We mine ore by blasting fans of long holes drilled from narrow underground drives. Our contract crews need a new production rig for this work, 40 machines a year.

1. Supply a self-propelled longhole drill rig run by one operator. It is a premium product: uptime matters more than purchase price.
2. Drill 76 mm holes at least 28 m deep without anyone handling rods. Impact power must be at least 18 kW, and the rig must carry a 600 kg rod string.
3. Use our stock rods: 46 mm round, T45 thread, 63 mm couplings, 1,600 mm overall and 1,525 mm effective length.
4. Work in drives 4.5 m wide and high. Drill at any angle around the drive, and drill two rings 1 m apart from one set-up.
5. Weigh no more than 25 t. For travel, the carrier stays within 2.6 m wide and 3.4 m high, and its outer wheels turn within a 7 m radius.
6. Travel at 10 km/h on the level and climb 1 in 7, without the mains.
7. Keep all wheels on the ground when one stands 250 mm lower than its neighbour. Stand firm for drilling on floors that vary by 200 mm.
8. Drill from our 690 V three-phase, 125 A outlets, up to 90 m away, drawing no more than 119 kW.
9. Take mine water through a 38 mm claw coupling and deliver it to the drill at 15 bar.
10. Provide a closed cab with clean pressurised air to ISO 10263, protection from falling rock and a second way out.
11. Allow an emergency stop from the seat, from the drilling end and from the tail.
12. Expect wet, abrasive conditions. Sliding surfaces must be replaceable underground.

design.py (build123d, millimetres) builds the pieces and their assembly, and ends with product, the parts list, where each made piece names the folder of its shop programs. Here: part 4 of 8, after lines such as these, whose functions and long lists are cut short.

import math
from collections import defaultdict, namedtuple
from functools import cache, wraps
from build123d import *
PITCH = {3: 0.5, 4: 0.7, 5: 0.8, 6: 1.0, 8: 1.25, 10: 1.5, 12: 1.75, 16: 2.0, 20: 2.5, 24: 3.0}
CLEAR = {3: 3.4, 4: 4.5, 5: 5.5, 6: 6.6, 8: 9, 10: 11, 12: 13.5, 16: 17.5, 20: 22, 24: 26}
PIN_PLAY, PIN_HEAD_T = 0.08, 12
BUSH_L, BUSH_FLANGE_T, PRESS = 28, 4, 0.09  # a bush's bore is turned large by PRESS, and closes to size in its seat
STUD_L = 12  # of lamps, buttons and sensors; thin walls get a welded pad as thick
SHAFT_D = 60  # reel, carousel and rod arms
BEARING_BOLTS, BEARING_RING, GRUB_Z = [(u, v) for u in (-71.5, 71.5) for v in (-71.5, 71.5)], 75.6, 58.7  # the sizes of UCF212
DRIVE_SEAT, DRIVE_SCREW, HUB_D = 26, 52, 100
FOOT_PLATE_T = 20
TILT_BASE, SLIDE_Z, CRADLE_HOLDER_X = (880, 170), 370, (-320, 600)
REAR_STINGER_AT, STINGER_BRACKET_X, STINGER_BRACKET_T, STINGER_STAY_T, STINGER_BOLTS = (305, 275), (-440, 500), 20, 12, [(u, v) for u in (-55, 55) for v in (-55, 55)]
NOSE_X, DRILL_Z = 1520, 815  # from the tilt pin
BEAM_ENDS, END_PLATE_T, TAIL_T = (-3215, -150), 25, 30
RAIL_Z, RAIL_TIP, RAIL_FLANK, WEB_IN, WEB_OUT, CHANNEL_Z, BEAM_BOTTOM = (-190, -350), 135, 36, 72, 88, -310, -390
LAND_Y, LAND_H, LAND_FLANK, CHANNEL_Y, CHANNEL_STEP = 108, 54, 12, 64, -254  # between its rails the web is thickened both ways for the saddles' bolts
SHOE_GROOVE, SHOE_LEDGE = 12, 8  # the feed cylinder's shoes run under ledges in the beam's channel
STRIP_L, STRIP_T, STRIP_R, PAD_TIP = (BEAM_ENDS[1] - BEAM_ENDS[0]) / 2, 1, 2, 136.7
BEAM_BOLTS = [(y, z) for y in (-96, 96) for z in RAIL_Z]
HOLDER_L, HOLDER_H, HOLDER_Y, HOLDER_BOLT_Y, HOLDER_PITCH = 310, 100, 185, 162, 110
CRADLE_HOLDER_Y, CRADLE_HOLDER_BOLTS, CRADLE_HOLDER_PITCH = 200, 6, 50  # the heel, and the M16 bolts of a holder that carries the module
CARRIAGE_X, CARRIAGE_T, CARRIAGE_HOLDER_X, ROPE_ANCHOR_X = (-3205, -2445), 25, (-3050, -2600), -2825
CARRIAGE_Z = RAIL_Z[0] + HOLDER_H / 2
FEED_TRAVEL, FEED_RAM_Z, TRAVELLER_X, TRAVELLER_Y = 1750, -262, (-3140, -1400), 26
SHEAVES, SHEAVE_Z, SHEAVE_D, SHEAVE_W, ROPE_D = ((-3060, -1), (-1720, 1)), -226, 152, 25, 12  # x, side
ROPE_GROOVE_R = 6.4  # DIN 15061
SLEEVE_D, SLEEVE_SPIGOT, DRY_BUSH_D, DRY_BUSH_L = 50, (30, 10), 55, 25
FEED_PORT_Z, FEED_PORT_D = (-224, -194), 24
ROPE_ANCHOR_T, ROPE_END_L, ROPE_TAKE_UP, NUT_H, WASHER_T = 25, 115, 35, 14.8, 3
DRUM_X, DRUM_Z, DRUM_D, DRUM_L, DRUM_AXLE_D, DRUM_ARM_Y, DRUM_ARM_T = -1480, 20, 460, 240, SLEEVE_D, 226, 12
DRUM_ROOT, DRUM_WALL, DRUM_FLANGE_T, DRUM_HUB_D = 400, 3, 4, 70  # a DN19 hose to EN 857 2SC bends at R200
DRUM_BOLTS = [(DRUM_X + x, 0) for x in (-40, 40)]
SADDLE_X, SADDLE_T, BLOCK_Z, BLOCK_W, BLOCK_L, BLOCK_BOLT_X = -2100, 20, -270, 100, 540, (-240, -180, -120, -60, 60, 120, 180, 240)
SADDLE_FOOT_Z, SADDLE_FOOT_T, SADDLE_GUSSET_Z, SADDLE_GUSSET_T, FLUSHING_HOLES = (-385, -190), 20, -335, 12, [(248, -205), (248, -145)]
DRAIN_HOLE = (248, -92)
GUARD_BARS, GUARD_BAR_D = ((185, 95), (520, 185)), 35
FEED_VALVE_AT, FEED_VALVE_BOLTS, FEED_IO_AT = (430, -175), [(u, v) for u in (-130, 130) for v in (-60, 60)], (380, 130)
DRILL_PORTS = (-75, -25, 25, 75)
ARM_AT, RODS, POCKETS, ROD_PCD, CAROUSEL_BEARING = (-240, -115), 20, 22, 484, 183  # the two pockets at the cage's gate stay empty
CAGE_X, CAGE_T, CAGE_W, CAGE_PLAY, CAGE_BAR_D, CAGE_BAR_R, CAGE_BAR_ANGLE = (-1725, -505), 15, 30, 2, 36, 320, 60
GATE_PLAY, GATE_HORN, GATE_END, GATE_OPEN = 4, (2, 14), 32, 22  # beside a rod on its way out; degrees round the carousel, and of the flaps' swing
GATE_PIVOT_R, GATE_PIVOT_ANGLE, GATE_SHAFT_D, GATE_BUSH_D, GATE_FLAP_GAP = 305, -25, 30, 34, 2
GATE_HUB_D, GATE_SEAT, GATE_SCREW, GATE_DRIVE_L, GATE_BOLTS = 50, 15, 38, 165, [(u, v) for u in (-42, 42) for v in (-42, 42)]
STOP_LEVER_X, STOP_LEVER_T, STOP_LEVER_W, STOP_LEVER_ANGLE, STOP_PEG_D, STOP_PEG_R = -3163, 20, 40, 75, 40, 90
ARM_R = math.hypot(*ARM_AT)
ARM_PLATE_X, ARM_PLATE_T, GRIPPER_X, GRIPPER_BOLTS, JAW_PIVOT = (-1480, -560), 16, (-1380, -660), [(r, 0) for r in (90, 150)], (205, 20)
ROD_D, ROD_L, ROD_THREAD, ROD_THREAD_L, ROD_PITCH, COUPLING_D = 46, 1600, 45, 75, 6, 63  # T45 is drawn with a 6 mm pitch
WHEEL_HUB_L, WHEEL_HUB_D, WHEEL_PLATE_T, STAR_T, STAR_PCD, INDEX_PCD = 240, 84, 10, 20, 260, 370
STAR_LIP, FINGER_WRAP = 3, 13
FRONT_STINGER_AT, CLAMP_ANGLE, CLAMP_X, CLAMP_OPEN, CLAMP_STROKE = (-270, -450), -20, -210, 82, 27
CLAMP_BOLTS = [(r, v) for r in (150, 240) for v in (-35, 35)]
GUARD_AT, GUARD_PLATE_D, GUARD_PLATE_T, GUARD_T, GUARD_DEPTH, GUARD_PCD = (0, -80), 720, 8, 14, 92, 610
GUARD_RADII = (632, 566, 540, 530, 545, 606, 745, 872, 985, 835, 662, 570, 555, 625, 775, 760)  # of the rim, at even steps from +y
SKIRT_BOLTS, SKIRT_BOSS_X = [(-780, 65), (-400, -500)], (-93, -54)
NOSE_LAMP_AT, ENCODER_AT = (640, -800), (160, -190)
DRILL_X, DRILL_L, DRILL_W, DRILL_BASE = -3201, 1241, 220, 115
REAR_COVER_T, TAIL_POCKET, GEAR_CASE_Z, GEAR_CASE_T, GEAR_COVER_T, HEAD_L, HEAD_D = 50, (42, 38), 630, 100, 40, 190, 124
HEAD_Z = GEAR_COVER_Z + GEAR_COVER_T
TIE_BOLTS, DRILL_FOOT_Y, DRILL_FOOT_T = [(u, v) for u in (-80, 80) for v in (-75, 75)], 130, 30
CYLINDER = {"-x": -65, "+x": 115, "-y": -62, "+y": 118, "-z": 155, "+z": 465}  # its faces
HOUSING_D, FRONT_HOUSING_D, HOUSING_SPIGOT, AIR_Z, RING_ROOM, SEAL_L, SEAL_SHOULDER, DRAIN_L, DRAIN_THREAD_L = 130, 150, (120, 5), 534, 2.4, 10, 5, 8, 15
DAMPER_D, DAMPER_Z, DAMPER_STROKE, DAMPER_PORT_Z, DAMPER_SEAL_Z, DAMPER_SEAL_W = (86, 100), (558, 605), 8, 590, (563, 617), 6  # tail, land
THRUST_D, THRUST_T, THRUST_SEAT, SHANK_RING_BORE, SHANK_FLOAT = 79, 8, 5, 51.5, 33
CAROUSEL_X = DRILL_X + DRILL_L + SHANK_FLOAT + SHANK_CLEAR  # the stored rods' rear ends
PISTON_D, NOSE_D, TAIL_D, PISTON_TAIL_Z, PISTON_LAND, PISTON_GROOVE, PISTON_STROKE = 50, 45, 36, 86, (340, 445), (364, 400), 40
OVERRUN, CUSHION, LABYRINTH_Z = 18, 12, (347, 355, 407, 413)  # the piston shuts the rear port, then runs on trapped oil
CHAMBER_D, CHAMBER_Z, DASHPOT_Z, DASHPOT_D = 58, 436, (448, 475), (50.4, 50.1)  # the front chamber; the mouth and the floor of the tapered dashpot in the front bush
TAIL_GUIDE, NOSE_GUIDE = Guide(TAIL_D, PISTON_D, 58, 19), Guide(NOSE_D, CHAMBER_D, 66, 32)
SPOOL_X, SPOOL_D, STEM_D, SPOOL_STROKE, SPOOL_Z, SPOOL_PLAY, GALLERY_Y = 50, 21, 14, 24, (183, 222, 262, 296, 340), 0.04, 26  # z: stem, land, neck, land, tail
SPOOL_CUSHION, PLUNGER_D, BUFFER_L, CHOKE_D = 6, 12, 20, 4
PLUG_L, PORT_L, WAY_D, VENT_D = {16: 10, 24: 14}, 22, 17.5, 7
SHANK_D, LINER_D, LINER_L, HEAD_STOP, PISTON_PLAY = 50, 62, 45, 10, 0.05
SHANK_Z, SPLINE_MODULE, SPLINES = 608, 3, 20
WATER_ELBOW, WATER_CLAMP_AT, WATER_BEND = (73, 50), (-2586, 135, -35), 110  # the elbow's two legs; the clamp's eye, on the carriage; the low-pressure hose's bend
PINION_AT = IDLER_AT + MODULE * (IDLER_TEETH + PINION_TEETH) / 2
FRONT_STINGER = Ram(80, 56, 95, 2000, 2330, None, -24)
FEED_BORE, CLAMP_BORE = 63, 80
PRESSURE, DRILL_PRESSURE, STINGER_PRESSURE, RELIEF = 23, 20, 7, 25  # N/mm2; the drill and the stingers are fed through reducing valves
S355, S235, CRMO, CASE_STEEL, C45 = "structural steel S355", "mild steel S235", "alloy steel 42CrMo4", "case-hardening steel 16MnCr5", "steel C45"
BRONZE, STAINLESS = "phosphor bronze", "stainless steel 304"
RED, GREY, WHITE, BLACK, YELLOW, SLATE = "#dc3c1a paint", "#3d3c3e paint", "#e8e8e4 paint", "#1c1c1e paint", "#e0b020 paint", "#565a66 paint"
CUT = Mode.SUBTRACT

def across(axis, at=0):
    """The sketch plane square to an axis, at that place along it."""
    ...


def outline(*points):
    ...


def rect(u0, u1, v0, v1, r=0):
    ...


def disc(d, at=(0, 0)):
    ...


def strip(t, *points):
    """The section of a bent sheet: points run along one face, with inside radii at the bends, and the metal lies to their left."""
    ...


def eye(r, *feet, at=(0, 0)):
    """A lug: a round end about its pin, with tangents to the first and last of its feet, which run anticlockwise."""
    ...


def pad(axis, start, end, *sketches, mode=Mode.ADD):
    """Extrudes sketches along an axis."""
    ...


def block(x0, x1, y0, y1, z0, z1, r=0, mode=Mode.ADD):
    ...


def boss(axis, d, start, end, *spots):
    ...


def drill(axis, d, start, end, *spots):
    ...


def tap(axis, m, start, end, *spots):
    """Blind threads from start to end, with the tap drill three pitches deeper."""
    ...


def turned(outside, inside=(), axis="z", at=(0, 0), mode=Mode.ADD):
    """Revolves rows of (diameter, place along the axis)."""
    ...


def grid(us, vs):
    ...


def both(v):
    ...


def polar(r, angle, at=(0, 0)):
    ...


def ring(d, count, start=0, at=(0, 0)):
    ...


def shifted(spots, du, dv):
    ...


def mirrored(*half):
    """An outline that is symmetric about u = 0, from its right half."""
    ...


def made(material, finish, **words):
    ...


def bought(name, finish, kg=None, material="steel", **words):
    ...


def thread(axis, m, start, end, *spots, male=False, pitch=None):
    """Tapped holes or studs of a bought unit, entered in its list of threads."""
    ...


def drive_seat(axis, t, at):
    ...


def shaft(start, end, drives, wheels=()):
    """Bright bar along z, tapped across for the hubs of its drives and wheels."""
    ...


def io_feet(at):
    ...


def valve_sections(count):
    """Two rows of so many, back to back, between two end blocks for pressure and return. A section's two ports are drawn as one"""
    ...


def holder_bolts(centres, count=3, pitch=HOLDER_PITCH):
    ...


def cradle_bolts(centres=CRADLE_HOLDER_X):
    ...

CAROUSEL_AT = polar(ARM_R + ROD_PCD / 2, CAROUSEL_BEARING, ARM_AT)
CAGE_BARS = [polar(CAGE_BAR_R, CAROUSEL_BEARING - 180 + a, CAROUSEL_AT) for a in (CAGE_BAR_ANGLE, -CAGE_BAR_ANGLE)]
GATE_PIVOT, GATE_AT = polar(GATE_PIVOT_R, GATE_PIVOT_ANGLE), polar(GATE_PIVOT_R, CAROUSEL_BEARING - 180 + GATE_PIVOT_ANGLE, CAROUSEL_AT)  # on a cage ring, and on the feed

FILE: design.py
ARM_REACH = (math.degrees(math.atan2(-ARM_AT[1], -ARM_AT[0])), CAROUSEL_BEARING)  # on the drill's axis, and in the carousel
STOP_PEGS = [polar(STOP_PEG_R, a + STOP_LEVER_ANGLE + side * math.degrees(math.asin((STOP_LEVER_W + STOP_PEG_D) / 2 / STOP_PEG_R)), ARM_AT) for a, side in zip(ARM_REACH, (-1, 1))]
TAIL_X, NOSE_FACE = BEAM_ENDS[0] - TAIL_T, BEAM_ENDS[1] + END_PLATE_T
BLOCK_OUT = LAND_Y + BLOCK_W
ROPE_Y = TRAVELLER_Y + 0.5 + SHEAVE_W / 2
ROPE_R = SHEAVE_D / 2 - ROPE_D / 2 - 2
GUARD_POSTS = ring(GUARD_PCD, 4, 55, GUARD_AT)


def rail(z, lip=RAIL_TIP - RAIL_FLANK - WEB_OUT):
    """A V rail from its lower undercut to its upper one."""
    y = RAIL_TIP - RAIL_FLANK
    return [(y - lip, z - RAIL_FLANK + lip), (y, z - RAIL_FLANK, STRIP_R), (RAIL_TIP, z, STRIP_R), (y, z + RAIL_FLANK, STRIP_R), (y - lip, z + RAIL_FLANK - lip)]


def beam_section():
    top = rail(RAIL_Z[0])[-1][1]
    hollow = rect(-WEB_IN + 8, WEB_IN - 8, BEAM_BOTTOM + 14, CHANNEL_Z - 10, 12)
    y, z, (low, high) = CHANNEL_Y - SHOE_LEDGE, CHANNEL_Z + SHOE_GROOVE, (BLOCK_Z + v for v in both(LAND_H / 2))
    land = [(WEB_OUT, low - LAND_FLANK, 4), (LAND_Y, low, 2), (LAND_Y, high, 2), (WEB_OUT, high + LAND_FLANK, 4)]
    step = [(WEB_IN, CHANNEL_STEP + WEB_IN - CHANNEL_Y, 4), (CHANNEL_Y, CHANNEL_STEP, 4)]
    ledge = [(CHANNEL_Y, z + SHOE_LEDGE, 2), (y, z + SHOE_LEDGE, 2), (y, z, 2), (CHANNEL_Y, z, 2)]
    return mirrored((WEB_IN, BEAM_BOTTOM, 4), *rail(RAIL_Z[1]), *land, *rail(RAIL_Z[0]), (WEB_IN, top, 2), *step, *ledge, (CHANNEL_Y, CHANNEL_Z, 2)) - hollow


@made("aluminium 6063-T6", "#34343a paint")
def make_feed_beam():
    x0, x1 = BEAM_ENDS
    with BuildPart() as part:
        pad("x", x0, x1, beam_section())
        tap("x", 16, x0, x0 + 40, *BEAM_BOLTS)
        tap("x", 16, x1, x1 - 40, *BEAM_BOLTS)
        drill("y", 16, -LAND_Y, LAND_Y, *grid([SADDLE_X + SADDLE_T / 2 + x for x in BLOCK_BOLT_X], [BLOCK_Z]))
    return part.part


@made(STAINLESS, "stainless steel")
def make_rail_strip():
    """Its lips hook round the rail, and the end plates shut it in. Two lengths to a rail"""
    with BuildPart() as part:
        pad("x", 0.25, STRIP_L - 0.25, strip(STRIP_T, *rail(0, 8)[::-1]))
    return part.part


@made(STAINLESS, "stainless steel")
def make_channel_liner():
    """The feed cylinder's shoes run in it, and the end plates shut it in. Two lengths to the channel"""
    y, low, high = CHANNEL_Y, CHANNEL_Z, CHANNEL_Z + SHOE_GROOVE
    lip = y - SHOE_LEDGE + 1
    with BuildPart() as part:
        pad("x", 0.25, STRIP_L - 0.25, strip(STRIP_T, (-lip, high), (-y, high, 1), (-y, low, 1), (y, low, 1), (y, high, 1), (lip, high)))
    return part.part


def pad_back():
    """The pad's back with its dovetail, from top to bottom."""
    half = [(PAD_TIP - 26, 38), (PAD_TIP + 6, 6), (PAD_TIP + 13, 10)]
    return half + [(y, -z) for y, z in half[::-1]]


def pad_section():
    return outline(*pad_back(), (PAD_TIP - 32, -32), (PAD_TIP, 0), (PAD_TIP - 32, 32))


def holder_section():
    z = HOLDER_H / 2
    return outline(*pad_back(), (PAD_TIP - 14, -z), (HOLDER_Y, -z, 6), (HOLDER_Y, z, 6), (PAD_TIP - 14, z))


def cradle_holder_section():
    """Its foot, at +z, is as wide as the rail and the saddles leave room for."""
    z = HOLDER_H / 2
    return outline(*pad_back(), (PAD_TIP - 14, -z), (CRADLE_HOLDER_Y, -z, 16), (CRADLE_HOLDER_Y, z), (pad_back()[0][0], z))


@made("TPU", "#d9c27a plastic")
def make_slide_pad():
    with BuildPart() as part:
        pad("x", -HOLDER_L / 2, HOLDER_L / 2, pad_section())
    return part.part


@made("aluminium 6061-T6", RED)
def make_pad_holder():
    with BuildPart() as part:
        pad("x", -HOLDER_L / 2, HOLDER_L / 2, holder_section())
        tap("z", 12, HOLDER_H / 2, HOLDER_H / 2 - 24, *holder_bolts([0]))
    return part.part


@made("aluminium 6061-T6", RED)
def make_cradle_holder():
    """Four carry the module. With that hanging and run right out, one takes 30 kN, which the rail's flank and the heel turn into 19 kN a bolt."""
    with BuildPart() as part:
        pad("x", -HOLDER_L / 2, HOLDER_L / 2, cradle_holder_section())
        tap("z", 16, HOLDER_H / 2, HOLDER_H / 2 - 44, *cradle_bolts([0]))
    return part.part


@made(S355, RED)
def make_feed_tail():
    y, z = ARM_AT
    with BuildPart() as part:
        pad("x", 0, TAIL_T, outline((70, -510, 30), (190, -380, 30), (190, -150, 20), (y + 115, -150, 10), (y + 115, z + 115, 20), (y - 115, z + 115, 40), (y - 115, z - 130, 40), (-70, -510, 30)))
        drill("x", CLEAR[16], 0, TAIL_T, *BEAM_BOLTS, (ROPE_Y, SHEAVE_Z - ROPE_R))
        drill("x", CLEAR[20], 0, TAIL_T, (0, FEED_RAM_Z), (0, SLIDE_Z - DRILL_Z))
        pad("x", 0, TAIL_T, rect(-19, 19, FEED_PORT_Z[0] - 16, FEED_PORT_Z[1] + 16, 18), mode=CUT)  # the feed cylinder's hoses
        drill("x", 12, 0, TAIL_T, ENCODER_AT)
        drive_seat("x", TAIL_T, ARM_AT)
    return part.part


def clamp_bolts():
    return [tuple(Vector(r, v).rotate(Axis.Z, CLAMP_ANGLE + turn))[:2] for turn in (0, 180) for r, v in CLAMP_BOLTS]


@made(S355, RED)
def make_nose_plate():
    y, z = CAROUSEL_AT
    with BuildPart() as part:
        pad("x", 0, END_PLATE_T, outline((y - 110, z + 225, 70), (y - 110, z - 110, 80), (-700, -660, 70), (-460, -690, 90), (-120, -470, 100), (200, -470, 100), (440, -640, 100), (470, -860, 40), (790, -980, 30), (690, -660, 60), (380, -330, 100),
                                         (380, -20, 100), (565, 175, 25), (520, 230, 25), (-330, 230, 60), (CAGE_BARS[0][0] - 30, CAGE_BARS[0][1] + 45, 40)))
        pad("x", 0, END_PLATE_T, outline((-570, -230, 30), (-520, -400, 30), (-400, -380, 30), (-380, -230, 30)), mode=CUT)
        drill("x", 110, 0, END_PLATE_T)
        drill("x", FRONT_STINGER.tube + 1, 0, END_PLATE_T, FRONT_STINGER_AT)
        drill("x", CLEAR[16], 0, END_PLATE_T, *BEAM_BOLTS, *CAGE_BARS, *clamp_bolts(), (-ROPE_Y, SHEAVE_Z - ROPE_R))
        drill("x", 16, 0, END_PLATE_T, *shifted(BEARING_BOLTS, *ARM_AT), *shifted(BEARING_BOLTS, *CAROUSEL_AT))
        drill("x", CLEAR[12], 0, END_PLATE_T, *GUARD_BARS)
        drill("x", 12, 0, END_PLATE_T, *shifted(STINGER_BOLTS, *FRONT_STINGER_AT), NOSE_LAMP_AT)
    return part.part


@made(S355, RED)
def make_beam_block():
    """Flat bar 100 x 50, on the land between the two rails."""
    with BuildPart() as part:
        block(*both(BLOCK_L / 2), LAND_Y, BLOCK_OUT, -25, 25)
        drill("y", CLEAR[16], LAND_Y, BLOCK_OUT, *grid(BLOCK_BOLT_X, [0]))
    return part.part


@made(S355, RED)
def make_saddle_foot():
    """Spreads the carousel's moment from its saddle along the beam block."""
    low, high = (z - BLOCK_Z for z in SADDLE_FOOT_Z)
    with BuildPart() as part:
        pad("y", BLOCK_OUT, BLOCK_OUT + SADDLE_FOOT_T, mirrored((120, low, 40), (BLOCK_L / 2, -80, 20), (BLOCK_L / 2, 35, 20), (120, high, 40)))
        drill("y", CLEAR[16], BLOCK_OUT, BLOCK_OUT + SADDLE_FOOT_T, *grid(BLOCK_BOLT_X, [0]))
    return part.part


@made(S355, RED)
def make_saddle_gusset():
    """Takes the carousel's weight when the feed stands upright."""
    with BuildPart() as part:
        pad("z", *both(SADDLE_GUSSET_T / 2), outline((12, 0), (250, 0), (250, 15), (15, 290), (0, 290), (0, 12)))
    return part.part


PROXIMITY_AT = polar(INDEX_PCD / 2, CAROUSEL_BEARING + 90, CAROUSEL_AT)


@made(S355, RED)
def make_carousel_saddle():
    (y, z), high, foot, (u, v) = CAROUSEL_AT, SADDLE_FOOT_Z[1], -BLOCK_OUT - SADDLE_FOOT_T, CAGE_BARS[0]
    with BuildPart() as part:
        pad("x", 0, SADDLE_T, outline((foot, high), (-400, high, 100), (u + 45, v + 35, 35), (u - 40, v + 35, 35), (y - 115, z + 115, 50), (y - 115, z - 215, 80), (-370, -550, 80), (foot, -550, 15)))
        drill("x", FRONT_STINGER.tube + 1, 0, SADDLE_T, FRONT_STINGER_AT)
        pad("x", 0, SADDLE_T, Pos(FRONT_STINGER_AT) * rect(0, FRONT_STINGER.tube, -32, 32), mode=CUT)  # open toward the cradle, which passes close by
        drill("x", CLEAR[16], 0, SADDLE_T, *CAGE_BARS)
        drill("x", 12, 0, SADDLE_T, PROXIMITY_AT)
        drill("x", GATE_HUB_D + 6, 0, SADDLE_T, GATE_AT)
        drill("x", 10, 0, SADDLE_T, *shifted(GATE_BOLTS, *GATE_AT))
        drive_seat("x", SADDLE_T, CAROUSEL_AT)
    return part.part


@made(S355, GREY)
def make_hose_saddle():
    """Carries the feed's valves and the rear ends of the hose guards."""
    with BuildPart() as part:
        slot = [(150, 50, 15), (470, 50, 30), (470, -55, 30), (BLOCK_OUT, -55, 30)]  # the drill's hoses travel through it
        pad("x", 0, SADDLE_T, outline((BLOCK_OUT, -298), (600, -298, 40), (600, 230, 40), (300, 230, 60), (150, 120, 30), *slot))
        pad("x", 0, SADDLE_T, Pos(FEED_VALVE_AT) * rect(-110, 110, -30, 30, 25), mode=CUT)  # the ports for percussion and rotation
        drill("x", 42, 0, SADDLE_T, *FLUSHING_HOLES)
        drill("x", 28, 0, SADDLE_T, DRAIN_HOLE)
        drill("x", CLEAR[12], 0, SADDLE_T, *GUARD_BARS)
        drill("x", 10, 0, SADDLE_T, *shifted(FEED_VALVE_BOLTS, *FEED_VALVE_AT))
        drill("x", 8, 0, SADDLE_T, *io_feet(FEED_IO_AT))
    return part.part


@made(STAINLESS, "chrome")
def make_hose_guard():
    x0, x1 = SADDLE_X + SADDLE_T, BEAM_ENDS[1]
    with BuildPart() as part:
        boss("x", GUARD_BAR_D, x0, x1)
        tap("x", 12, x0, x0 + 26)
        tap("x", 12, x1, x1 - 26)
    return part.part


@bought("proportional valve bank, 8 sections with reducing valves, CAN spool actuators 24 V 0.3 A, 250 bar", BLACK, 32, "cast iron")
def make_feed_valve_bank():
    with BuildPart() as part:
        block(-148, 148, -78, 78, 0, FOOT_PLATE_T, 10)
        valve_sections(4)
        drill("z", 24, 0, 16, *grid(DRILL_PORTS, [0]))  # percussion and rotation leave through its foot
        drill("z", CLEAR[10], 0, FOOT_PLATE_T, *FEED_VALVE_BOLTS)
    return part.part


@bought("draw-wire encoder 2 m, CAN, 24 V, M12 stud", BLACK, 0.9, "aluminium")
def make_feed_encoder():
    with BuildPart() as part:
        turned([(70, 0), (70, 60), (56, 64), (56, 100)])
        thread("z", 12, 0, -STUD_L, male=True)
    return part.part


@bought("inductive proximity switch 24 V, on an M12 stem of 175 mm", "stainless steel", 0.1)
def make_proximity_switch():
    with BuildPart() as part:
        boss("z", 16, 0, 30)
        thread("z", 12, 0, -177, male=True)
    return part.part


@made(S355, RED)
def make_carriage():
    with BuildPart() as part:
        block(*CARRIAGE_X, -HOLDER_Y, HOLDER_Y, 0, CARRIAGE_T, 15)
        drill("z", CLEAR[12], 0, CARRIAGE_T, *((x, s * y) for x, y in holder_bolts(CARRIAGE_HOLDER_X) for s in (-1, 1)))
        drill("z", 16, 0, CARRIAGE_T, *drill_feet())
        drill("z", 12, 0, CARRIAGE_T, WATER_CLAMP_AT[:2])
    return part.part


def drill_feet():
    return grid((DRILL_X + REAR_COVER_T / 2, DRILL_X + GEAR_CASE_Z + GEAR_CASE_T / 2), both(DRILL_FOOT_Y))


@made(S355, RED)
def make_rope_anchor():
    """Both feed ropes end in it."""
    with BuildPart() as part:
        pad("x", *both(ROPE_ANCHOR_T / 2), mirrored((62, SHEAVE_Z + ROPE_R - 26, 8), (62, CARRIAGE_Z)))
        drill("x", CLEAR[16], *both(ROPE_ANCHOR_T / 2), *grid(both(ROPE_Y), [SHEAVE_Z + ROPE_R]))
    return part.part


@bought("swage stud M16, class 10.9, for 12 mm compacted wire rope, 130 kN", "zinc steel")
def make_rope_end():
    """Two nuts hold it in a plate under z = 0, and set the rope's tension."""
    with BuildPart() as part:
        thread("z", 16, ROPE_TAKE_UP + 15, -50, male=True)
        turned([(22, ROPE_TAKE_UP + 15), (22, ROPE_END_L - 10), (16, ROPE_END_L)])
    return part.part


@bought("ISO7089 M16", "zinc steel")
def make_washer():
    with BuildPart() as part:
        pad("z", 0, WASHER_T, disc(30) - disc(17))
    return part.part


FEED_RAM = f"hydraulic feed cylinder {FEED_BORE}/40 x {FEED_TRAVEL // 2}, {10 * RELIEF} bar, travelling barrel with sheave blocks and polyamide shoes, two-way hollow rod with port block and load-holding valve"


@bought(FEED_RAM, BLACK)
def make_feed_barrel():
    x0, x1 = TRAVELLER_X
    with BuildPart() as part:
        boss("x", 78, x0 + 160, x1 - 400, (0, FEED_RAM_Z))
        for a, b in ((x0, x0 + 160), (x1 - 400, x1)):
            block(a, b, -TRAVELLER_Y, TRAVELLER_Y, CHANNEL_Z + 4, SHEAVE_Z + 30)
        for x in (x0 + 170, x1 - 60):  # shoes
            pad("x", x, x + 60, rect(*both(CHANNEL_Y - STRIP_T - 0.5), CHANNEL_Z + STRIP_T + 0.2, CHANNEL_Z + SHOE_GROOVE - STRIP_T - 0.3, 3))
            drill("x", ROPE_D + 6, x, x + 60, *grid(both(ROPE_Y), [SHEAVE_Z - ROPE_R]))
        block(DRUM_X - 70, DRUM_X + 70, -TRAVELLER_Y, TRAVELLER_Y, SHEAVE_Z, CARRIAGE_Z)
        drill("x", FEED_BORE, x0 + 200, x0 + 260 + FEED_TRAVEL / 2, (0, FEED_RAM_Z))
        drill("x", 40.1, x0, x0 + 200, (0, FEED_RAM_Z))
        for x, side in SHEAVES:
            drill("y", SLEEVE_SPIGOT[0] + 0.03, side * TRAVELLER_Y, side * (TRAVELLER_Y - SLEEVE_SPIGOT[1] - 1), (x, SHEAVE_Z))
            thread("y", 20, side * (TRAVELLER_Y - SLEEVE_SPIGOT[1] - 1), side * (TRAVELLER_Y - 46), (x, SHEAVE_Z))
        thread("z", 16, CARRIAGE_Z, CARRIAGE_Z - 35, *DRUM_BOLTS)
    return part.part


@bought(FEED_RAM, "chrome")
def make_feed_rod():
    end = TRAVELLER_X[0] + 260 + FEED_TRAVEL / 2
    with BuildPart() as part:
        boss("x", 40, BEAM_ENDS[0], end, (0, FEED_RAM_Z))
        boss("x", FEED_BORE - 0.1, end - 60, end, (0, FEED_RAM_Z))
        block(BEAM_ENDS[0], BEAM_ENDS[0] + 60, -22, 22, FEED_RAM_Z - 22, FEED_PORT_Z[1] + 16)
        drill("x", FEED_PORT_D - 4, BEAM_ENDS[0], BEAM_ENDS[0] + 18, *grid([0], FEED_PORT_Z))
        thread("x", 20, BEAM_ENDS[0], BEAM_ENDS[0] + 35, (0, FEED_RAM_Z))
    return part.part


@made(C45, "steel")
def make_sheave():
    w, r = SHEAVE_W / 2, ROPE_GROOVE_R
    with BuildPart() as part:
        turned([(SHEAVE_D - 2, -w), (SHEAVE_D, 1 - w), (SHEAVE_D, w - 1), (SHEAVE_D - 2, w)],
               [(DRY_BUSH_D + 1, -w), (DRY_BUSH_D, 0.5 - w), (DRY_BUSH_D, w - 0.5), (DRY_BUSH_D + 1, w)])
        revolve(Plane.XZ * eye(r, (SHEAVE_D, -r), (SHEAVE_D, r), at=(ROPE_R - ROPE_D / 2 + r, 0)), Axis.Z, mode=CUT)  # the rope's groove
    return part.part


def wrapped_bush(bore, seat, length):
    with BuildPart() as part:
        turned([(seat - 1, 0), (seat + 0.04, 1), (seat + 0.04, length - 1), (seat - 1, length)], [(bore, 0), (bore, length)])
    return part.part


@bought(f"wrapped steel bush with PTFE lining, {SLEEVE_D} x {DRY_BUSH_D} x {DRY_BUSH_L}, 140 N/mm2, runs dry", "zinc steel")
def make_dry_bush():
    return wrapped_bush(SLEEVE_D + 0.02, DRY_BUSH_D, DRY_BUSH_L)


@made(CRMO, "steel")
def make_sheave_sleeve():
    """Its spigot takes the ropes' pull, and the bolt only clamps it."""
    (spigot, deep), face, d = SLEEVE_SPIGOT, SHEAVE_W + 1, SLEEVE_D - PISTON_PLAY
    with BuildPart() as part:
        turned([(64, -4), (64, 0), (d, 0), (d, face - 0.5), (d - 1, face), (spigot, face), (spigot, face + deep - 1), (spigot - 2, face + deep)], [(20.5, -4), (20.5, face + deep)])
    return part.part


@made(S355, RED)
def make_drum_arm():
    with BuildPart() as part:
        pad("x", DRUM_X - 70, DRUM_X + 70, strip(DRUM_ARM_T, (-TRAVELLER_Y - 10, CARRIAGE_Z), (DRUM_ARM_Y, CARRIAGE_Z, 24), (DRUM_ARM_Y, DRUM_Z + 50)))
        drill("z", CLEAR[16], CARRIAGE_Z, CARRIAGE_Z + DRUM_ARM_T, *DRUM_BOLTS)
        drill("y", CLEAR[16], DRUM_ARM_Y - DRUM_ARM_T, DRUM_ARM_Y, (DRUM_X, DRUM_Z))
    return part.part


@made(C45, "steel")
def make_drum_axle():
    with BuildPart() as part:
        turned([(88, -10), (90, -9), (90, 0), (DRUM_AXLE_D - PIN_PLAY, 0), (DRUM_AXLE_D - PIN_PLAY, DRUM_L), (DRUM_AXLE_D - 2, DRUM_L + 1)])
        tap("z", 16, DRUM_L + 1, DRUM_L - 34)
    return part.part


DRUM_LANES = [2 * DRUM_FLANGE_T + 17 + 33 * k for k in range(7)]  # the last is the thin leak-off hose's


@made(S235, BLACK)
def make_hose_drum():
    """The rolled shell that the hoses lie on."""
    half = DRUM_L / 2 - 2 * DRUM_FLANGE_T
    with BuildPart() as part:
        pad("z", -half, half, disc(DRUM_ROOT) - disc(DRUM_ROOT - 2 * DRUM_WALL))
    return part.part


@made(S235, BLACK)
def make_drum_flange():
    with BuildPart() as part:
        boss("z", DRUM_D, 0, DRUM_FLANGE_T)
        drill("z", DRUM_HUB_D + 0.4, 0, DRUM_FLANGE_T)
        drill("z", 100, 0, DRUM_FLANGE_T, *ring(250, 5))
    return part.part


@made(S355, BLACK)
def make_drum_hub():
    with BuildPart() as part:
        turned([(DRUM_HUB_D - 2, 0), (DRUM_HUB_D, 1), (DRUM_HUB_D, DRUM_L - 1), (DRUM_HUB_D - 2, DRUM_L)], [(DRY_BUSH_D + 2, 0), (DRY_BUSH_D, 1), (DRY_BUSH_D, DRUM_L - 1), (DRY_BUSH_D + 2, DRUM_L)])
    return part.part


# ---------------------------------------------------------------- Cuttings guard and rod clamp


@made(S355, RED)
def make_guard_post():
    with BuildPart() as part:
        boss("x", 45, NOSE_FACE, -2 * GUARD_PLATE_T - GUARD_T)
        tap("x", 16, -2 * GUARD_PLATE_T - GUARD_T, -2 * GUARD_PLATE_T - GUARD_T - 32)
    return part.part


@made(S355, RED)
def make_skirt_post():
    with BuildPart() as part:
        boss("x", 40, NOSE_FACE, SKIRT_BOSS_X[0])
        drill("x", 16, NOSE_FACE, SKIRT_BOSS_X[0])
    return part.part


def guard_plate(d):
    with BuildPart() as part:
        boss("x", d, 0, GUARD_PLATE_T, GUARD_AT)
        drill("x", 100, 0, GUARD_PLATE_T)
        drill("x", CLEAR[16], 0, GUARD_PLATE_T, *GUARD_POSTS)
    return part.part


@made(S355, RED)
def make_guard_plate():
    return guard_plate(GUARD_PLATE_D)


@made(S355, RED)
def make_guard_backing():
    return guard_plate(GUARD_PLATE_D - 60)


@made(S355, RED)
def make_guard_rib():
    """Leads the sludge away from the hole."""
    with BuildPart() as part:
        pad("x", 0, 30, strip(8, (240, -30), (-10, 215, 110), (-255, 165, 110), (-125, -260)))
    return part.part


@made(S355, RED)
def make_guard_collar():
    with BuildPart() as part:
        pad("x", 0, 15, disc(230) - disc(130))
    return part.part


GUARD_LIP = -GUARD_PLATE_T - GUARD_DEPTH - 8


def guard_dome(back=0):
    """The solid under the skirt's outer face, set back by so much."""
    inner, sections = GUARD_PLATE_D / 2 + 10, []
    for f in (0, 0.3, 0.6, 0.85, 1.08):
        points = [polar(inner + f * (r - inner), 22.5 * k, GUARD_AT) for k, r in enumerate(GUARD_RADII)]
        sections.append(across("x", -GUARD_PLATE_T - back - GUARD_DEPTH * (0.3 * f + 0.7 * f * f)) * Wire([Edge.make_spline(points, periodic=True, parameters=list(range(len(points) + 1)))]))
    return Solid.make_loft(sections)


def guard_rim():
    return Face(Wire([Edge.make_spline([polar(r, 22.5 * k, GUARD_AT) for k, r in enumerate(GUARD_RADII)], periodic=True, parameters=list(range(len(GUARD_RADII) + 1)))]))


def skirt_bosses():
    """Flat seats for the two bolts that hold the skirt's long lobe off the carousel."""
    under, top = SKIRT_BOSS_X
    with BuildPart() as bosses:
        for at in SKIRT_BOLTS:
            turned([(40, under), (44, (under + top) / 2), (40, top)], axis="x", at=at)
    return bosses.part


def guard_holes():
    return [disc(100), disc(140, FRONT_STINGER_AT), *(disc(20, at) for at in GUARD_POSTS), *(disc(CLEAR[16], at) for at in SKIRT_BOLTS)]


@made("rubber NR", "#2b2c2a rubber")
def make_guard_skirt():
    bosses = skirt_bosses()
    with BuildPart() as part:
        add(guard_dome())
        add(guard_dome(GUARD_T), mode=CUT)
        pad("x", GUARD_LIP, 0, guard_rim(), mode=Mode.INTERSECT)
        add(bosses)
        pad("x", -200, 0, *guard_holes(), mode=CUT)
    return part.part


CLAMP_RAM = f"hydraulic block cylinder 80/45 x {CLAMP_STROKE}, {10 * RELIEF} bar, with pilot check valve"
JAW_BACK = CLAMP_OPEN + 35


@bought(CLAMP_RAM, RED)
def make_clamp_barrel():
    """Along y from the drill's axis; its face x = 0 lies on the nose plate."""
    mid = CLAMP_X - BEAM_ENDS[1]
    with BuildPart() as part:
        pad("y", JAW_BACK + 15, 300, rect(2 * mid, 0, -60, 60, 12))
        drill("y", CLAMP_BORE, 200 - CLAMP_STROKE, 240, (mid, 0))
        drill("y", 45.1, 0, 200, (mid, 0))
        thread("x", 16, 0, -24, *CLAMP_BOLTS)
    return part.part


@bought(CLAMP_RAM, "chrome")
def make_clamp_rod():
    mid = CLAMP_X - BEAM_ENDS[1]
    with BuildPart() as part:
        boss("y", CLAMP_BORE - 0.1, 200, 240, (mid, 0))
        boss("y", 45, JAW_BACK, 200, (mid, 0))
        thread("y", 20, JAW_BACK, JAW_BACK - 22, (mid, 0), male=True)
    return part.part


@made(CRMO, "blackened steel")
def make_clamp_jaw():
    """Its 60 degree V grips a rod's coupling; run right in, the two jaws guide the rod."""
    mid, depth = CLAMP_X - BEAM_ENDS[1], 52
    half = [(JAW_BACK, 50, 5), (CLAMP_OPEN - depth, 50, 5), (CLAMP_OPEN - depth, depth * math.tan(math.radians(30)))]
    with BuildPart() as part:
        pad("x", 2 * mid + 1, -1, outline(*half, (CLAMP_OPEN, 0, 8), *((y, -z, *r) for y, z, *r in half[::-1])))
        tap("y", 20, JAW_BACK, JAW_BACK - 25, (mid, 0))
    return part.part


# ---------------------------------------------------------------- Rod handler; its shafts and wheels lie along z

WHEEL_X = (CAROUSEL_X - 3, CAROUSEL_X + ROD_L + 3)  # inner faces of the end discs
WHEEL_SCREW = 110
STAR_Z = WHEEL_HUB_L - WHEEL_PLATE_T - STAR_T


@made(S355, "steel")
def make_carousel_shaft():
    return shaft(SADDLE_X + DRIVE_SEAT, BEAM_ENDS[1] - 2, [SADDLE_X + DRIVE_SCREW], (WHEEL_X[0] + WHEEL_SCREW, WHEEL_X[1] - WHEEL_SCREW))


@made(S355, RED)
def make_wheel_hub():
    with BuildPart() as part:
        turned([(WHEEL_HUB_D - 2, -WHEEL_PLATE_T - 10), (WHEEL_HUB_D, -WHEEL_PLATE_T - 9), (WHEEL_HUB_D, WHEEL_HUB_L - 11), (WHEEL_HUB_D - 2, WHEEL_HUB_L - 10)],
               [(SHAFT_D + 2, -WHEEL_PLATE_T - 10), (SHAFT_D + 0.1, -WHEEL_PLATE_T - 9), (SHAFT_D + 0.1, WHEEL_HUB_L - 11), (SHAFT_D + 2, WHEEL_HUB_L - 10)])
        drill("x", CLEAR[12], 0, WHEEL_HUB_D, (0, WHEEL_SCREW))
    return part.part


@made(S355, RED)
def make_end_disc():
    with BuildPart() as part:
        boss("z", ROD_PCD + 44, -WHEEL_PLATE_T, 0)
        drill("z", WHEEL_HUB_D + 0.4, -WHEEL_PLATE_T, 0)
        drill("z", 70, -WHEEL_PLATE_T, 0, *ring(STAR_PCD, 4))
        drill("z", 20, -WHEEL_PLATE_T, 0, *ring(INDEX_PCD, POCKETS))  # the proximity switch counts these
    return part.part


@made(S355, RED)
def make_star_disc():
    with BuildPart() as part:
        boss("z", ROD_PCD - 70, 0, WHEEL_PLATE_T)
        drill("z", WHEEL_HUB_D + 0.4, 0, WHEEL_PLATE_T)
        drill("z", 10, 0, WHEEL_PLATE_T, *ring(STAR_PCD, 4))
    return part.part


@made("rubber NBR", "#d84a22 rubber")
def make_star_wheel():
    """Spaces the rods, and its lips keep them from rattling; the cage carries them. It turns in step with the arms, so that a rod leaves straight out of its pocket."""
    with BuildPart() as part:
        boss("z", ROD_PCD + 44, 0, STAR_T)
        drill("z", ROD_D + 0.2, 0, STAR_T, *ring(ROD_PCD, POCKETS, 180 / POCKETS))
        pad("z", 0, STAR_T, *(Rot(0, 0, 360 * (k + 0.5) / POCKETS) * rect(ROD_PCD / 2, ROD_PCD, *both(ROD_D / 2 - STAR_LIP)) for k in range(POCKETS)), mode=CUT)
        drill("z", WHEEL_HUB_D + 2, 0, STAR_T)
        drill("z", CLEAR[10], 0, STAR_T, *ring(STAR_PCD, 4))
    return part.part


CAGE_BORE = ROD_PCD + ROD_D + 2 * CAGE_PLAY


def sector(start, end):
    """Reaches past the cage between two angles."""
    return outline((0, 0), *(polar(CAGE_BORE, a) for a in (start, end)))


@made(S355, RED)
def make_cage_ring():
    """Stands still round the rods, so that none can fall out. Its gate follows the arc of the arms, and the horn under that keeps the next rod in."""
    eyes = [(CAGE_BAR_D / 2 + 14, CAGE_BAR_R, a) for a in both(CAGE_BAR_ANGLE)] + [(GATE_BUSH_D / 2 + 14, GATE_PIVOT_R, GATE_PIVOT_ANGLE)]
    ears = [eye(size, polar(CAGE_BORE / 2 + 5, a + 12), polar(CAGE_BORE / 2 + 5, a - 12), at=polar(r, a)) for size, r, a in eyes]
    arm = (ARM_R + ROD_PCD / 2, 0)
    swept, within = (disc(2 * ARM_R + side * (ROD_D + 2 * GATE_PLAY), arm) for side in (1, -1))
    gate = (swept & sector(GATE_HORN[0], GATE_END)) - (within & sector(-GATE_END, GATE_HORN[1]))
    with BuildPart() as part:
        boss("z", CAGE_BORE + 2 * CAGE_W, 0, CAGE_T)
        pad("z", 0, CAGE_T, *ears)
        drill("z", CAGE_BORE, 0, CAGE_T)
        pad("z", 0, CAGE_T, *gate.faces(), mode=CUT)
        drill("z", CAGE_BAR_D + 0.4, 0, CAGE_T, *(polar(CAGE_BAR_R, a) for a in both(CAGE_BAR_ANGLE)))
        drill("z", GATE_BUSH_D, 0, CAGE_T, GATE_PIVOT)
    return part.part


@made(S355, RED)
def make_gate_flap():
    """About the carousel's axis. It lies beside a ring and shuts its gate, and swings aside only while the grippers hold the rod there."""
    with BuildPart() as part:
        pad("z", 0, CAGE_T, (disc(CAGE_BORE + 2 * CAGE_W) - disc(CAGE_BORE)) & sector(GATE_PIVOT_ANGLE, GATE_END))
        boss("z", GATE_SHAFT_D + 30, 0, CAGE_T, GATE_PIVOT)
        drill("z", GATE_SHAFT_D + 0.4, 0, CAGE_T, GATE_PIVOT)
    return part.part


@made(S355, "steel")
def make_gate_shaft():
    """Bright bar that carries both flaps."""
    with BuildPart() as part:
        boss("z", GATE_SHAFT_D, SADDLE_X + GATE_SEAT, CAGE_X[1] + CAGE_T + 5)
        drill("y", 10, *both(GATE_SHAFT_D / 2), (0, SADDLE_X + GATE_SCREW))
    return part.part


@bought(f"wrapped steel bush with PTFE lining, {GATE_SHAFT_D} x {GATE_BUSH_D} x {CAGE_T}, runs dry", "zinc steel")
def make_gate_bush():
    return wrapped_bush(GATE_SHAFT_D + 0.06, GATE_BUSH_D, CAGE_T)


GATE_TORQUE = 190  # N m
GATE_DRIVE = f"helical rotary actuator {GATE_TORQUE} Nm at 200 bar, holds 630 Nm, with load-holding valve and two end switches, hollow output {GATE_SHAFT_D}"


@bought(GATE_DRIVE, GREY, 6)
def make_gate_actuator():
    """Its mounting face is z = 0, and the output looks along +z."""
    with BuildPart() as part:
        block(*both(55), *both(55), -15, 0, 12)
        turned([(80, -GATE_DRIVE_L), (88, 4 - GATE_DRIVE_L), (88, -15)])
        block(-22, 22, 30, 66, -140, -60, 5)  # valve and switches
        drill("z", GATE_HUB_D - 9.9, -60, 0)
        drill("z", CLEAR[10], -15, 0, *GATE_BOLTS)
    return part.part


@bought(GATE_DRIVE, "steel", 1)
def make_gate_hub():
    end = GATE_SCREW + 14
    with BuildPart() as part:
        turned([(GATE_HUB_D - 10, -59.9), (GATE_HUB_D - 10, 0.1), (GATE_HUB_D, 0.1), (GATE_HUB_D, end)])
        drill("z", GATE_SHAFT_D + 0.05, GATE_SEAT, end)
        drill("y", CLEAR[10], 0, GATE_HUB_D / 2, (0, GATE_SCREW))
        block(-15, 15, GATE_HUB_D / 2 - 3, GATE_HUB_D, GATE_SCREW - 12, end, mode=CUT)
    return part.part


@made(S355, RED)
def make_cage_bar():
    """Carries the cage's rings, and ties the carousel's saddle to the nose plate."""
    x0, x1 = SADDLE_X + SADDLE_T, BEAM_ENDS[1]
    with BuildPart() as part:
        boss("x", CAGE_BAR_D, x0, x1)
        tap("x", 16, x0, x0 + 34)
        tap("x", 16, x1, x1 - 34)
    return part.part


def rod(couple):
    with BuildPart() as part:
        turned([(COUPLING_D - 4, 0), (COUPLING_D, 3), (COUPLING_D, 130), (ROD_D, 170), (ROD_D, ROD_L - ROD_THREAD_L), (ROD_THREAD, ROD_L - ROD_THREAD_L), (ROD_THREAD, ROD_L)])
        thread("z", ROD_THREAD, 0, ROD_THREAD_L, pitch=ROD_PITCH)
        if couple:
            thread("z", ROD_THREAD, ROD_L - ROD_THREAD_L, ROD_L, male=True, pitch=ROD_PITCH)
        drill("z", 17, 0, ROD_L)
    return part.part


@bought("extension rod T45 male-female, round 46, 1525 mm", "steel")
def make_stored_rod():
    """Waits uncoupled in the carousel."""
    return rod(False)


@bought("starter rod T45 male-female, round 46, 1525 mm", "steel")
def make_starter_rod():
    return rod(True)


@bought("button bit 76 mm, T45", "#b89a3a paint")
def make_drill_bit():
    with BuildPart() as part:
        turned([(64, 0), (64, 90), (76, 110), (76, 124), (62, 132)])
        with Locations(*((*at, 130) for at in ring(50, 6)), (0, 0, 131)):
            Sphere(6)
        thread("z", ROD_THREAD, 0, ROD_THREAD_L, pitch=ROD_PITCH)
        drill("z", 38, ROD_THREAD_L, ROD_THREAD_L + 10)
        drill("z", 8, ROD_THREAD_L, 140, *ring(26, 2, 30))  # flushing holes
    return part.part


@made(S355, RED)
def make_arm_shaft():
    return shaft(TAIL_X + DRIVE_SEAT, BEAM_ENDS[1] - 2, [TAIL_X + DRIVE_SCREW])


@made(S355, RED)
def make_arm_plate():
    """Lies on the shaft's side; x runs out to the grippers."""
    z0, z1 = ARM_PLATE_X
    with BuildPart() as part:
        pad("y", -SHAFT_D / 2 - ARM_PLATE_T, -SHAFT_D / 2, outline((-25, z0 - 220), (30, z0 - 220), (178, z0, 40), (178, z1, 30), (-25, z1 + 60)))
        pad("y", -SHAFT_D / 2 - ARM_PLATE_T, -SHAFT_D / 2, rect(70, 125, GRIPPER_X[0] + 110, GRIPPER_X[1] - 110, 27), mode=CUT)
        drill("y", CLEAR[12], -SHAFT_D, 0, *((r, z) for z in GRIPPER_X for r, _ in GRIPPER_BOLTS))
    return part.part


@made(S355, RED)
def make_stop_lever():
    """Meets one peg with the grippers on the drill's axis, and the other in the carousel. It is set to the shank with a rod in the grippers, and then welded."""
    with BuildPart() as part:
        boss("z", SHAFT_D + 30, 0, STOP_LEVER_T)
        pad("z", 0, STOP_LEVER_T, rect(0, STOP_PEG_R + 15, *both(STOP_LEVER_W / 2), 5))
        drill("z", SHAFT_D + 0.4, 0, STOP_LEVER_T)
    return part.part


@made(S355, RED)
def make_stop_peg():
    with BuildPart() as part:
        boss("x", STOP_PEG_D, BEAM_ENDS[0], STOP_LEVER_X + STOP_LEVER_T + 3)
    return part.part


GRIPPER = "angular gripper with built-in hydraulic cylinder, for 46 mm rods, 6 kN"

@bought(GRIPPER, RED, 5)
def make_gripper_body():
    r, y = JAW_PIVOT
    with BuildPart() as part:
        block(60, r - 25, -SHAFT_D / 2, SHAFT_D / 2, -45, 45, 4)
        for z in (-45, 25):
            block(r - 30, r + 16, -SHAFT_D / 2, SHAFT_D / 2, z, z + 20, 4)
        boss("z", 14, -30, 30, *grid([r], both(y)))
        thread("y", 12, -SHAFT_D / 2, -4, *GRIPPER_BOLTS)
    return part.part


@bought(GRIPPER, "blackened steel", 0.8)
def make_gripper_jaw():
    """Opened a little, the jaws mesh with the carousel's rods as arm and carousel turn in step, each led by its encoder; opened wide, they pass the rod on the drill's axis."""
    r, y = JAW_PIVOT
    with BuildPart() as part:
        pad("z", -24.9, 24.9, outline((r - 16, 4, 14), (ARM_R + FINGER_WRAP, 4), (ARM_R + FINGER_WRAP, 24), (ARM_R - 6, 31), (r - 16, 36, 14)))
        drill("z", ROD_D + 0.2, -25, 25, (ARM_R, 0))
        drill("z", 14.05, -25, 25, (r, y))
    return part.part


# ---------------------------------------------------------------- Rock drill, along z with y up

# Percussion. Oil at DRILL_PRESSURE always stands on the ring in front of the piston's lands (7.5 kN), and on the spool's stem. The spool joins the larger ring
# behind the lands to the pressure gallery (the piston strikes with 11.5 kN) or to the tank gallery (it returns). The piston works the spool through two signal ways:
# about halfway through the return its front edge opens one to pressure, and just before the blow its groove opens the other to the tank. About 400 J at 51 Hz, 20 kW.
# The lands seal by their ground gap. The same oil holds the damper behind the shank with 41 kN, more than the feed's thrust, so that only the recoil moves it.
# With no rock ahead the shank runs forward, further than the piston can follow: 3 mm past the blow its land enters the dashpot, whose taper stops it within 27 mm at 45 to 65 N/mm2.
# The oil that passes either bush cools it, gathers in a room before the seal and drains to the tank, so that the seals stand free of pressure.

DAMPER_FACE = GEAR_CASE_Z + HOUSING_SPIGOT[1]
SHANK_RING_Z = DAMPER_FACE - THRUST_SEAT + THRUST_T, HEAD_Z - THRUST_T
SPLINE_Z = SHANK_RING_Z[0] + THRUST_T, SHANK_RING_Z[1] - SHANK_FLOAT
CHUCK_END = SPLINE_Z[0] + 1, SHANK_RING_Z[1] - 1


def drill_outline(ear, foot=False):
    w, top = DRILL_W / 2, DRILL_FOOT_T - DRILL_BASE
    half = [(DRILL_FOOT_Y + 17, -DRILL_BASE, 4), (DRILL_FOOT_Y + 17, top, 4), (w, top, 4)] if foot else [(w, -DRILL_BASE, 12)]
    return mirrored(*half, (w, 105, 25), *([(75, 125, 30), (75, PINION_AT + 60, 45)] if ear else []))


def foot_holes(z):
    """The drill is bolted down from above, so that it comes off its carriage in place."""
    drill("y", CLEAR[16], -DRILL_BASE, DRILL_FOOT_T - DRILL_BASE, *grid(both(DRILL_FOOT_Y), [z]))


@made(CRMO, SLATE)
def make_drill_rear_cover():
    with BuildPart() as part:
        pad("z", 0, REAR_COVER_T, drill_outline(False, True))
        drill("z", TAIL_POCKET[0], REAR_COVER_T - TAIL_POCKET[1], REAR_COVER_T)
        drill("z", CLEAR[20], 0, REAR_COVER_T, *TIE_BOLTS)
        drill("z", VENT_D, 0, REAR_COVER_T)  # vents the room behind the piston
        foot_holes(REAR_COVER_T / 2)
    return part.part


Way = namedtuple("Way", "side at d to m fitting")  # drilled from a face of the cylinder to a place along that axis; its mouth is tapped
OIL_WAYS = {
    "pressure gallery": Way("-z", (SPOOL_X, GALLERY_Y), 21, 440, 24, "plug"),
    "tank gallery": Way("-z", (SPOOL_X, -GALLERY_Y), 21, 381, 24, "plug"),
    "stem bore": Way("-z", (SPOOL_X, 0), STEM_D, SPOOL_Z[1], 16, "plug"),
    "spool bore": Way("+z", (SPOOL_X, 0), SPOOL_D, SPOOL_Z[1], 24, "plug"),
    "front chamber": Way("+z", (0, 0), CHAMBER_D, CHAMBER_Z, None, None),
    "inlet and front chamber": Way("+x", (GALLERY_Y, 439), WAY_D, 0, 24, "hose"),
    "outlet and piston groove": Way("+x", (-GALLERY_Y, 372), WAY_D, 0, 24, "hose"),
    "first pressure store": Way("+y", (SPOOL_X, 180), WAY_D, GALLERY_Y, 24, "accumulator"),
    "on to the stem": Way("+y", (SPOOL_X, 180), CHOKE_D, 0, None, None),  # keeps the spool under 12 m/s
    "pressure to the spool": Way("+y", (SPOOL_X, 265), WAY_D, 0, 24, "plug"),
    "spool to the rear chamber": Way("+x", (0, 291), WAY_D, 0, 24, "plug"),
    "spool to the tank": Way("-y", (SPOOL_X, 317), WAY_D, 0, 24, "plug"),
    "stem's drain": Way("-y", (SPOOL_X, SPOOL_Z[1] + SPOOL_CUSHION + 7), 14, 0, 16, "plug"),
    "signal to the tank": Way("+x", (0, 401), 14, 0, 16, "plug"),
    "signal to pressure": Way("+x", (0, 421), VENT_D, PISTON_D / 2 - 5, 16, "plug"),
    "second pressure store": Way("+y", (SPOOL_X, 300), WAY_D, GALLERY_Y, 24, "accumulator"),
    "return store": Way("+x", (-GALLERY_Y, 240), WAY_D, SPOOL_X, 24, "accumulator"),
}


def thread_depth(oil_way):
    return (PLUG_L[oil_way.m] if oil_way.fitting == "plug" else PORT_L) + 1.5 * PITCH[oil_way.m]


@made(CRMO, SLATE)
def make_drill_cylinder():
    """Square bar, with the piston's bore and the valve beside it."""
    ends = CYLINDER["-z"], CYLINDER["+z"]
    with BuildPart() as part:
        block(*CYLINDER.values())
        drill("z", PISTON_D, *ends)
        drill("z", CLEAR[20], *ends, TIE_BOLTS[-1])
        for w in OIL_WAYS.values():
            axis, face = w.side[1], CYLINDER[w.side]
            tip = (0.1, w.to + math.copysign(0.3 * w.d, w.to - face))  # the drill's point
            turned([(w.d, face), (w.d, w.to), tip], axis=axis, at=w.at, mode=CUT)
            if w.m:
                tap(axis, w.m, face, face + math.copysign(thread_depth(w), w.to - face), w.at)
    return part.part


def seal_end(guide):
    return guide.end + DRAIN_L + SEAL_L


def housing_bore(guide):
    """From the cylinder outward: the bush's seat, the drained room and the seal's seat, and the seal's shoulder."""
    d, _, seat, end = guide
    return [(seat + 2, 0), (seat, 1), (seat, end), (d + 10, end), (d + 10, seal_end(guide)), (d + 2, seal_end(guide))]


def drain_port(guide, outside):
    spot = (0, guide.end + DRAIN_L / 2)
    tap("x", 16, outside / 2, outside / 2 - DRAIN_THREAD_L, spot)
    drill("x", VENT_D, 0, outside / 2, spot)


DRAINS = [(HOUSING_D / 2, CYLINDER["-z"] - TAIL_GUIDE.end - DRAIN_L / 2), (FRONT_HOUSING_D / 2, CYLINDER["+z"] + NOSE_GUIDE.end + DRAIN_L / 2)]  # x and z of the two ports


@made(CRMO, SLATE)
def make_rear_housing():
    end = CYLINDER["-z"] - REAR_COVER_T
    with BuildPart() as part:
        turned([(HOUSING_D - 2, 0), (HOUSING_D, 1), (HOUSING_D, end - 1), (HOUSING_D - 2, end)], [*housing_bore(TAIL_GUIDE), (TAIL_D + 2, end)])
        drain_port(TAIL_GUIDE, HOUSING_D)
    return part.part


@made(CRMO, SLATE)
def make_front_housing():
    """The damper's cylinder; its spigot centres it in the gear case. Oiled air and the damper's oil enter at its side, and its face backs the spool's plug."""
    start, d, bore, (tail, land) = CYLINDER["+z"], FRONT_HOUSING_D, SHANK_D + 2, DAMPER_D
    end, tip, spigot = GEAR_CASE_Z - start, DAMPER_FACE - start, HOUSING_SPIGOT[0] - 0.1
    floor, step, shoulder = DAMPER_Z[0] - DAMPER_STROKE - start, DAMPER_PORT_Z - start, seal_end(NOSE_GUIDE) + SEAL_SHOULDER
    with BuildPart() as part:
        turned([(d - 2, 0), (d, 1), (d, end), (spigot, end), (spigot, tip - 1.2), (spigot - 2, tip - 0.2)],
               [*housing_bore(NOSE_GUIDE), (NOSE_D + 2, shoulder), (bore, shoulder), (bore, floor), (tail, floor), (tail, step - 3), (tail + 2, step), (land, step), (land, tip - 3), (land + 2, tip - 0.2)])
        drill("x", 24, 0, d, *grid([0], (AIR_Z - start, step)))
        drain_port(NOSE_GUIDE, d)
    return part.part


@made(CASE_STEEL, "steel")
def make_damper_piston():
    """Stops on the gear case, and gives way to the rock's recoil against the oil behind its land."""
    (tail, land), (start, step), bore = (d - PISTON_PLAY for d in DAMPER_D), DAMPER_Z, SHANK_D + 2
    with BuildPart() as part:
        turned([(tail - 2, start), (tail, start + 1), (tail, step), (land - 2, step), (land, step + 1), (land, DAMPER_FACE - 1), (land - 2, DAMPER_FACE)],
               [(bore, start), (bore, DAMPER_FACE - THRUST_SEAT), (THRUST_D, DAMPER_FACE - THRUST_SEAT), (THRUST_D, DAMPER_FACE - 0.5), (THRUST_D + 1, DAMPER_FACE)])
        for d, z in zip(DAMPER_D, DAMPER_SEAL_Z):
            pad("z", z, z + DAMPER_SEAL_W, disc(d) - disc(d - 8), mode=CUT)
    return part.part


def damper_seal(d):
    """Drawn free."""
    w = DAMPER_SEAL_W
    with BuildPart() as part:
        turned([(d - 2, 0), (d + 1.2, 2), (d + 1.2, w - 2), (d - 2, w)], [(d - 8, 0), (d - 8, w)])
    return part.part


@bought("piston seal 86 x 78 x 6, NBR with a PTFE face", "black rubber", 0.01, "rubber NBR")
def make_damper_tail_seal():
    return damper_seal(DAMPER_D[0])


@bought("piston seal 100 x 92 x 6, NBR with a PTFE face", "black rubber", 0.01, "rubber NBR")
def make_damper_land_seal():
    return damper_seal(DAMPER_D[1])


@made(BRONZE, "bronze")
def make_thrust_washer():
    """Tight in the damper; the shank's ring turns on it in the oiled air."""
    with BuildPart() as part:
        turned([(THRUST_D - 1, 0), (THRUST_D + PRESS, 1), (THRUST_D + PRESS, THRUST_T)], [(SHANK_D + 2, 0), (SHANK_D + 2, THRUST_T)])
    return part.part


@made(CASE_STEEL, "steel")
def make_shank_ring():
    """One at each end of the shank's travel takes the ends of its splines."""
    with BuildPart() as part:
        turned([(THRUST_D - 1, 0), (THRUST_D, 0.5), (THRUST_D, THRUST_T - 0.5), (THRUST_D - 1, THRUST_T)], [(SHANK_RING_BORE, 0), (SHANK_RING_BORE, THRUST_T)])
    return part.part


def piston_bush(guide, reach, bore):
    """Tight in its housing, with a spigot that reaches so far into the cylinder; bore: its rows up to where the press closes it."""
    spigot, seat = guide.spigot - PISTON_PLAY, guide.seat + PRESS
    with BuildPart() as part:
        turned([(spigot - 1, -reach), (spigot, 0.5 - reach), (spigot, RING_ROOM), (seat, RING_ROOM), (seat, guide.end - 1), (guide.seat - 0.5, guide.end)], [*bore, (guide.d + PRESS, guide.end)])
    return part.part


@made(BRONZE, "bronze")
def make_rear_bush():
    """The oil trapped before its end cushions the piston."""
    reach = PISTON_LAND[0] - PISTON_STROKE - OVERRUN - CUSHION - CYLINDER["-z"]
    return piston_bush(TAIL_GUIDE, reach, [(TAIL_D + 2.4, -reach), (TAIL_D, 1.2 - reach), (TAIL_D, RING_ROOM), (TAIL_D + PRESS, RING_ROOM + 1)])


@made(BRONZE, "bronze")
def make_front_bush():
    """Its mouth is the dashpot that takes an idle blow: 10 cm3 of oil, let out through a gap that narrows as the piston slows. The cylinder backs its wall."""
    mouth, floor = (z - CYLINDER["+z"] for z in DASHPOT_Z)
    return piston_bush(NOSE_GUIDE, -mouth, [(DASHPOT_D[0], mouth), (DASHPOT_D[1], floor), (NOSE_D + 2.4, floor), (NOSE_D + PRESS, floor + 1.2)])


def joint_ring(guide):
    """Drawn free in its recess, which squeezes it by a fifth."""
    with BuildPart() as part:
        Torus(guide.spigot / 2 + 1.5, 1.5)
    return part.part


@bought("ORING 50x3", "black rubber", material="rubber NBR")
def make_housing_ring():
    return joint_ring(TAIL_GUIDE)


@bought("ORING 58x3", "black rubber", material="rubber NBR")
def make_chamber_ring():
    return joint_ring(NOSE_GUIDE)


def rod_seal(d, outside):
    """Its lip is drawn free."""
    with BuildPart() as part:
        turned([(outside, 0), (outside, SEAL_L)], [(d + 1, 0), (d - 2, SEAL_L - 2), (d + 1, SEAL_L)])
    return part.part


@bought("percussion seal 36 x 46 x 10, NBR with a PTFE lip", "black rubber", 0.01, "rubber NBR")
def make_tail_seal():
    return rod_seal(TAIL_D, TAIL_D + 10)


@bought("percussion seal 45 x 55 x 10, NBR with a PTFE lip", "black rubber", 0.01, "rubber NBR")
def make_nose_seal():
    return rod_seal(NOSE_D, NOSE_D + 10)


@bought("flushing seal 50 x 62 x 10, NBR", "black rubber", 0.02, "rubber NBR")
def make_water_seal():
    return rod_seal(SHANK_D, LINER_D)


@made(BRONZE, "bronze")
def make_shank_liner():
    bore = SHANK_D + PRESS
    with BuildPart() as part:
        turned([(LINER_D - 1, 0), (LINER_D + PRESS, 2), (LINER_D + PRESS, LINER_L - 2), (LINER_D - 1, LINER_L)], [(bore + 2, 0), (bore, 1), (bore, LINER_L - 1), (bore + 2, LINER_L)])
    return part.part


@made(CASE_STEEL, "steel")
def make_drill_piston():
    """Along z from its striking face. It stands as it strikes the shank."""
    (b, a), (tail, land, nose), end = (SHANK_Z - z for z in PISTON_LAND), (d - PISTON_PLAY for d in (TAIL_D, PISTON_D, NOSE_D)), SHANK_Z - PISTON_TAIL_Z
    with BuildPart() as part:
        turned([(nose - 4, 0), (nose, 2), (nose, a - 1), (nose + 2, a), (land, a), (land, b), (tail + 2, b), (tail, b + 1), (tail, end - 2), (tail - 4, end)])
        for (rear, front), deep in ((PISTON_GROOVE, 4), *(((z, z + 2), 1) for z in LABYRINTH_Z)):
            pad("z", SHANK_Z - front, SHANK_Z - rear, disc(PISTON_D) - disc(PISTON_D - 2 * deep), mode=CUT)
    return part.part


BUFFER_Z = CYLINDER["+z"] - PLUG_L[24] - BUFFER_L
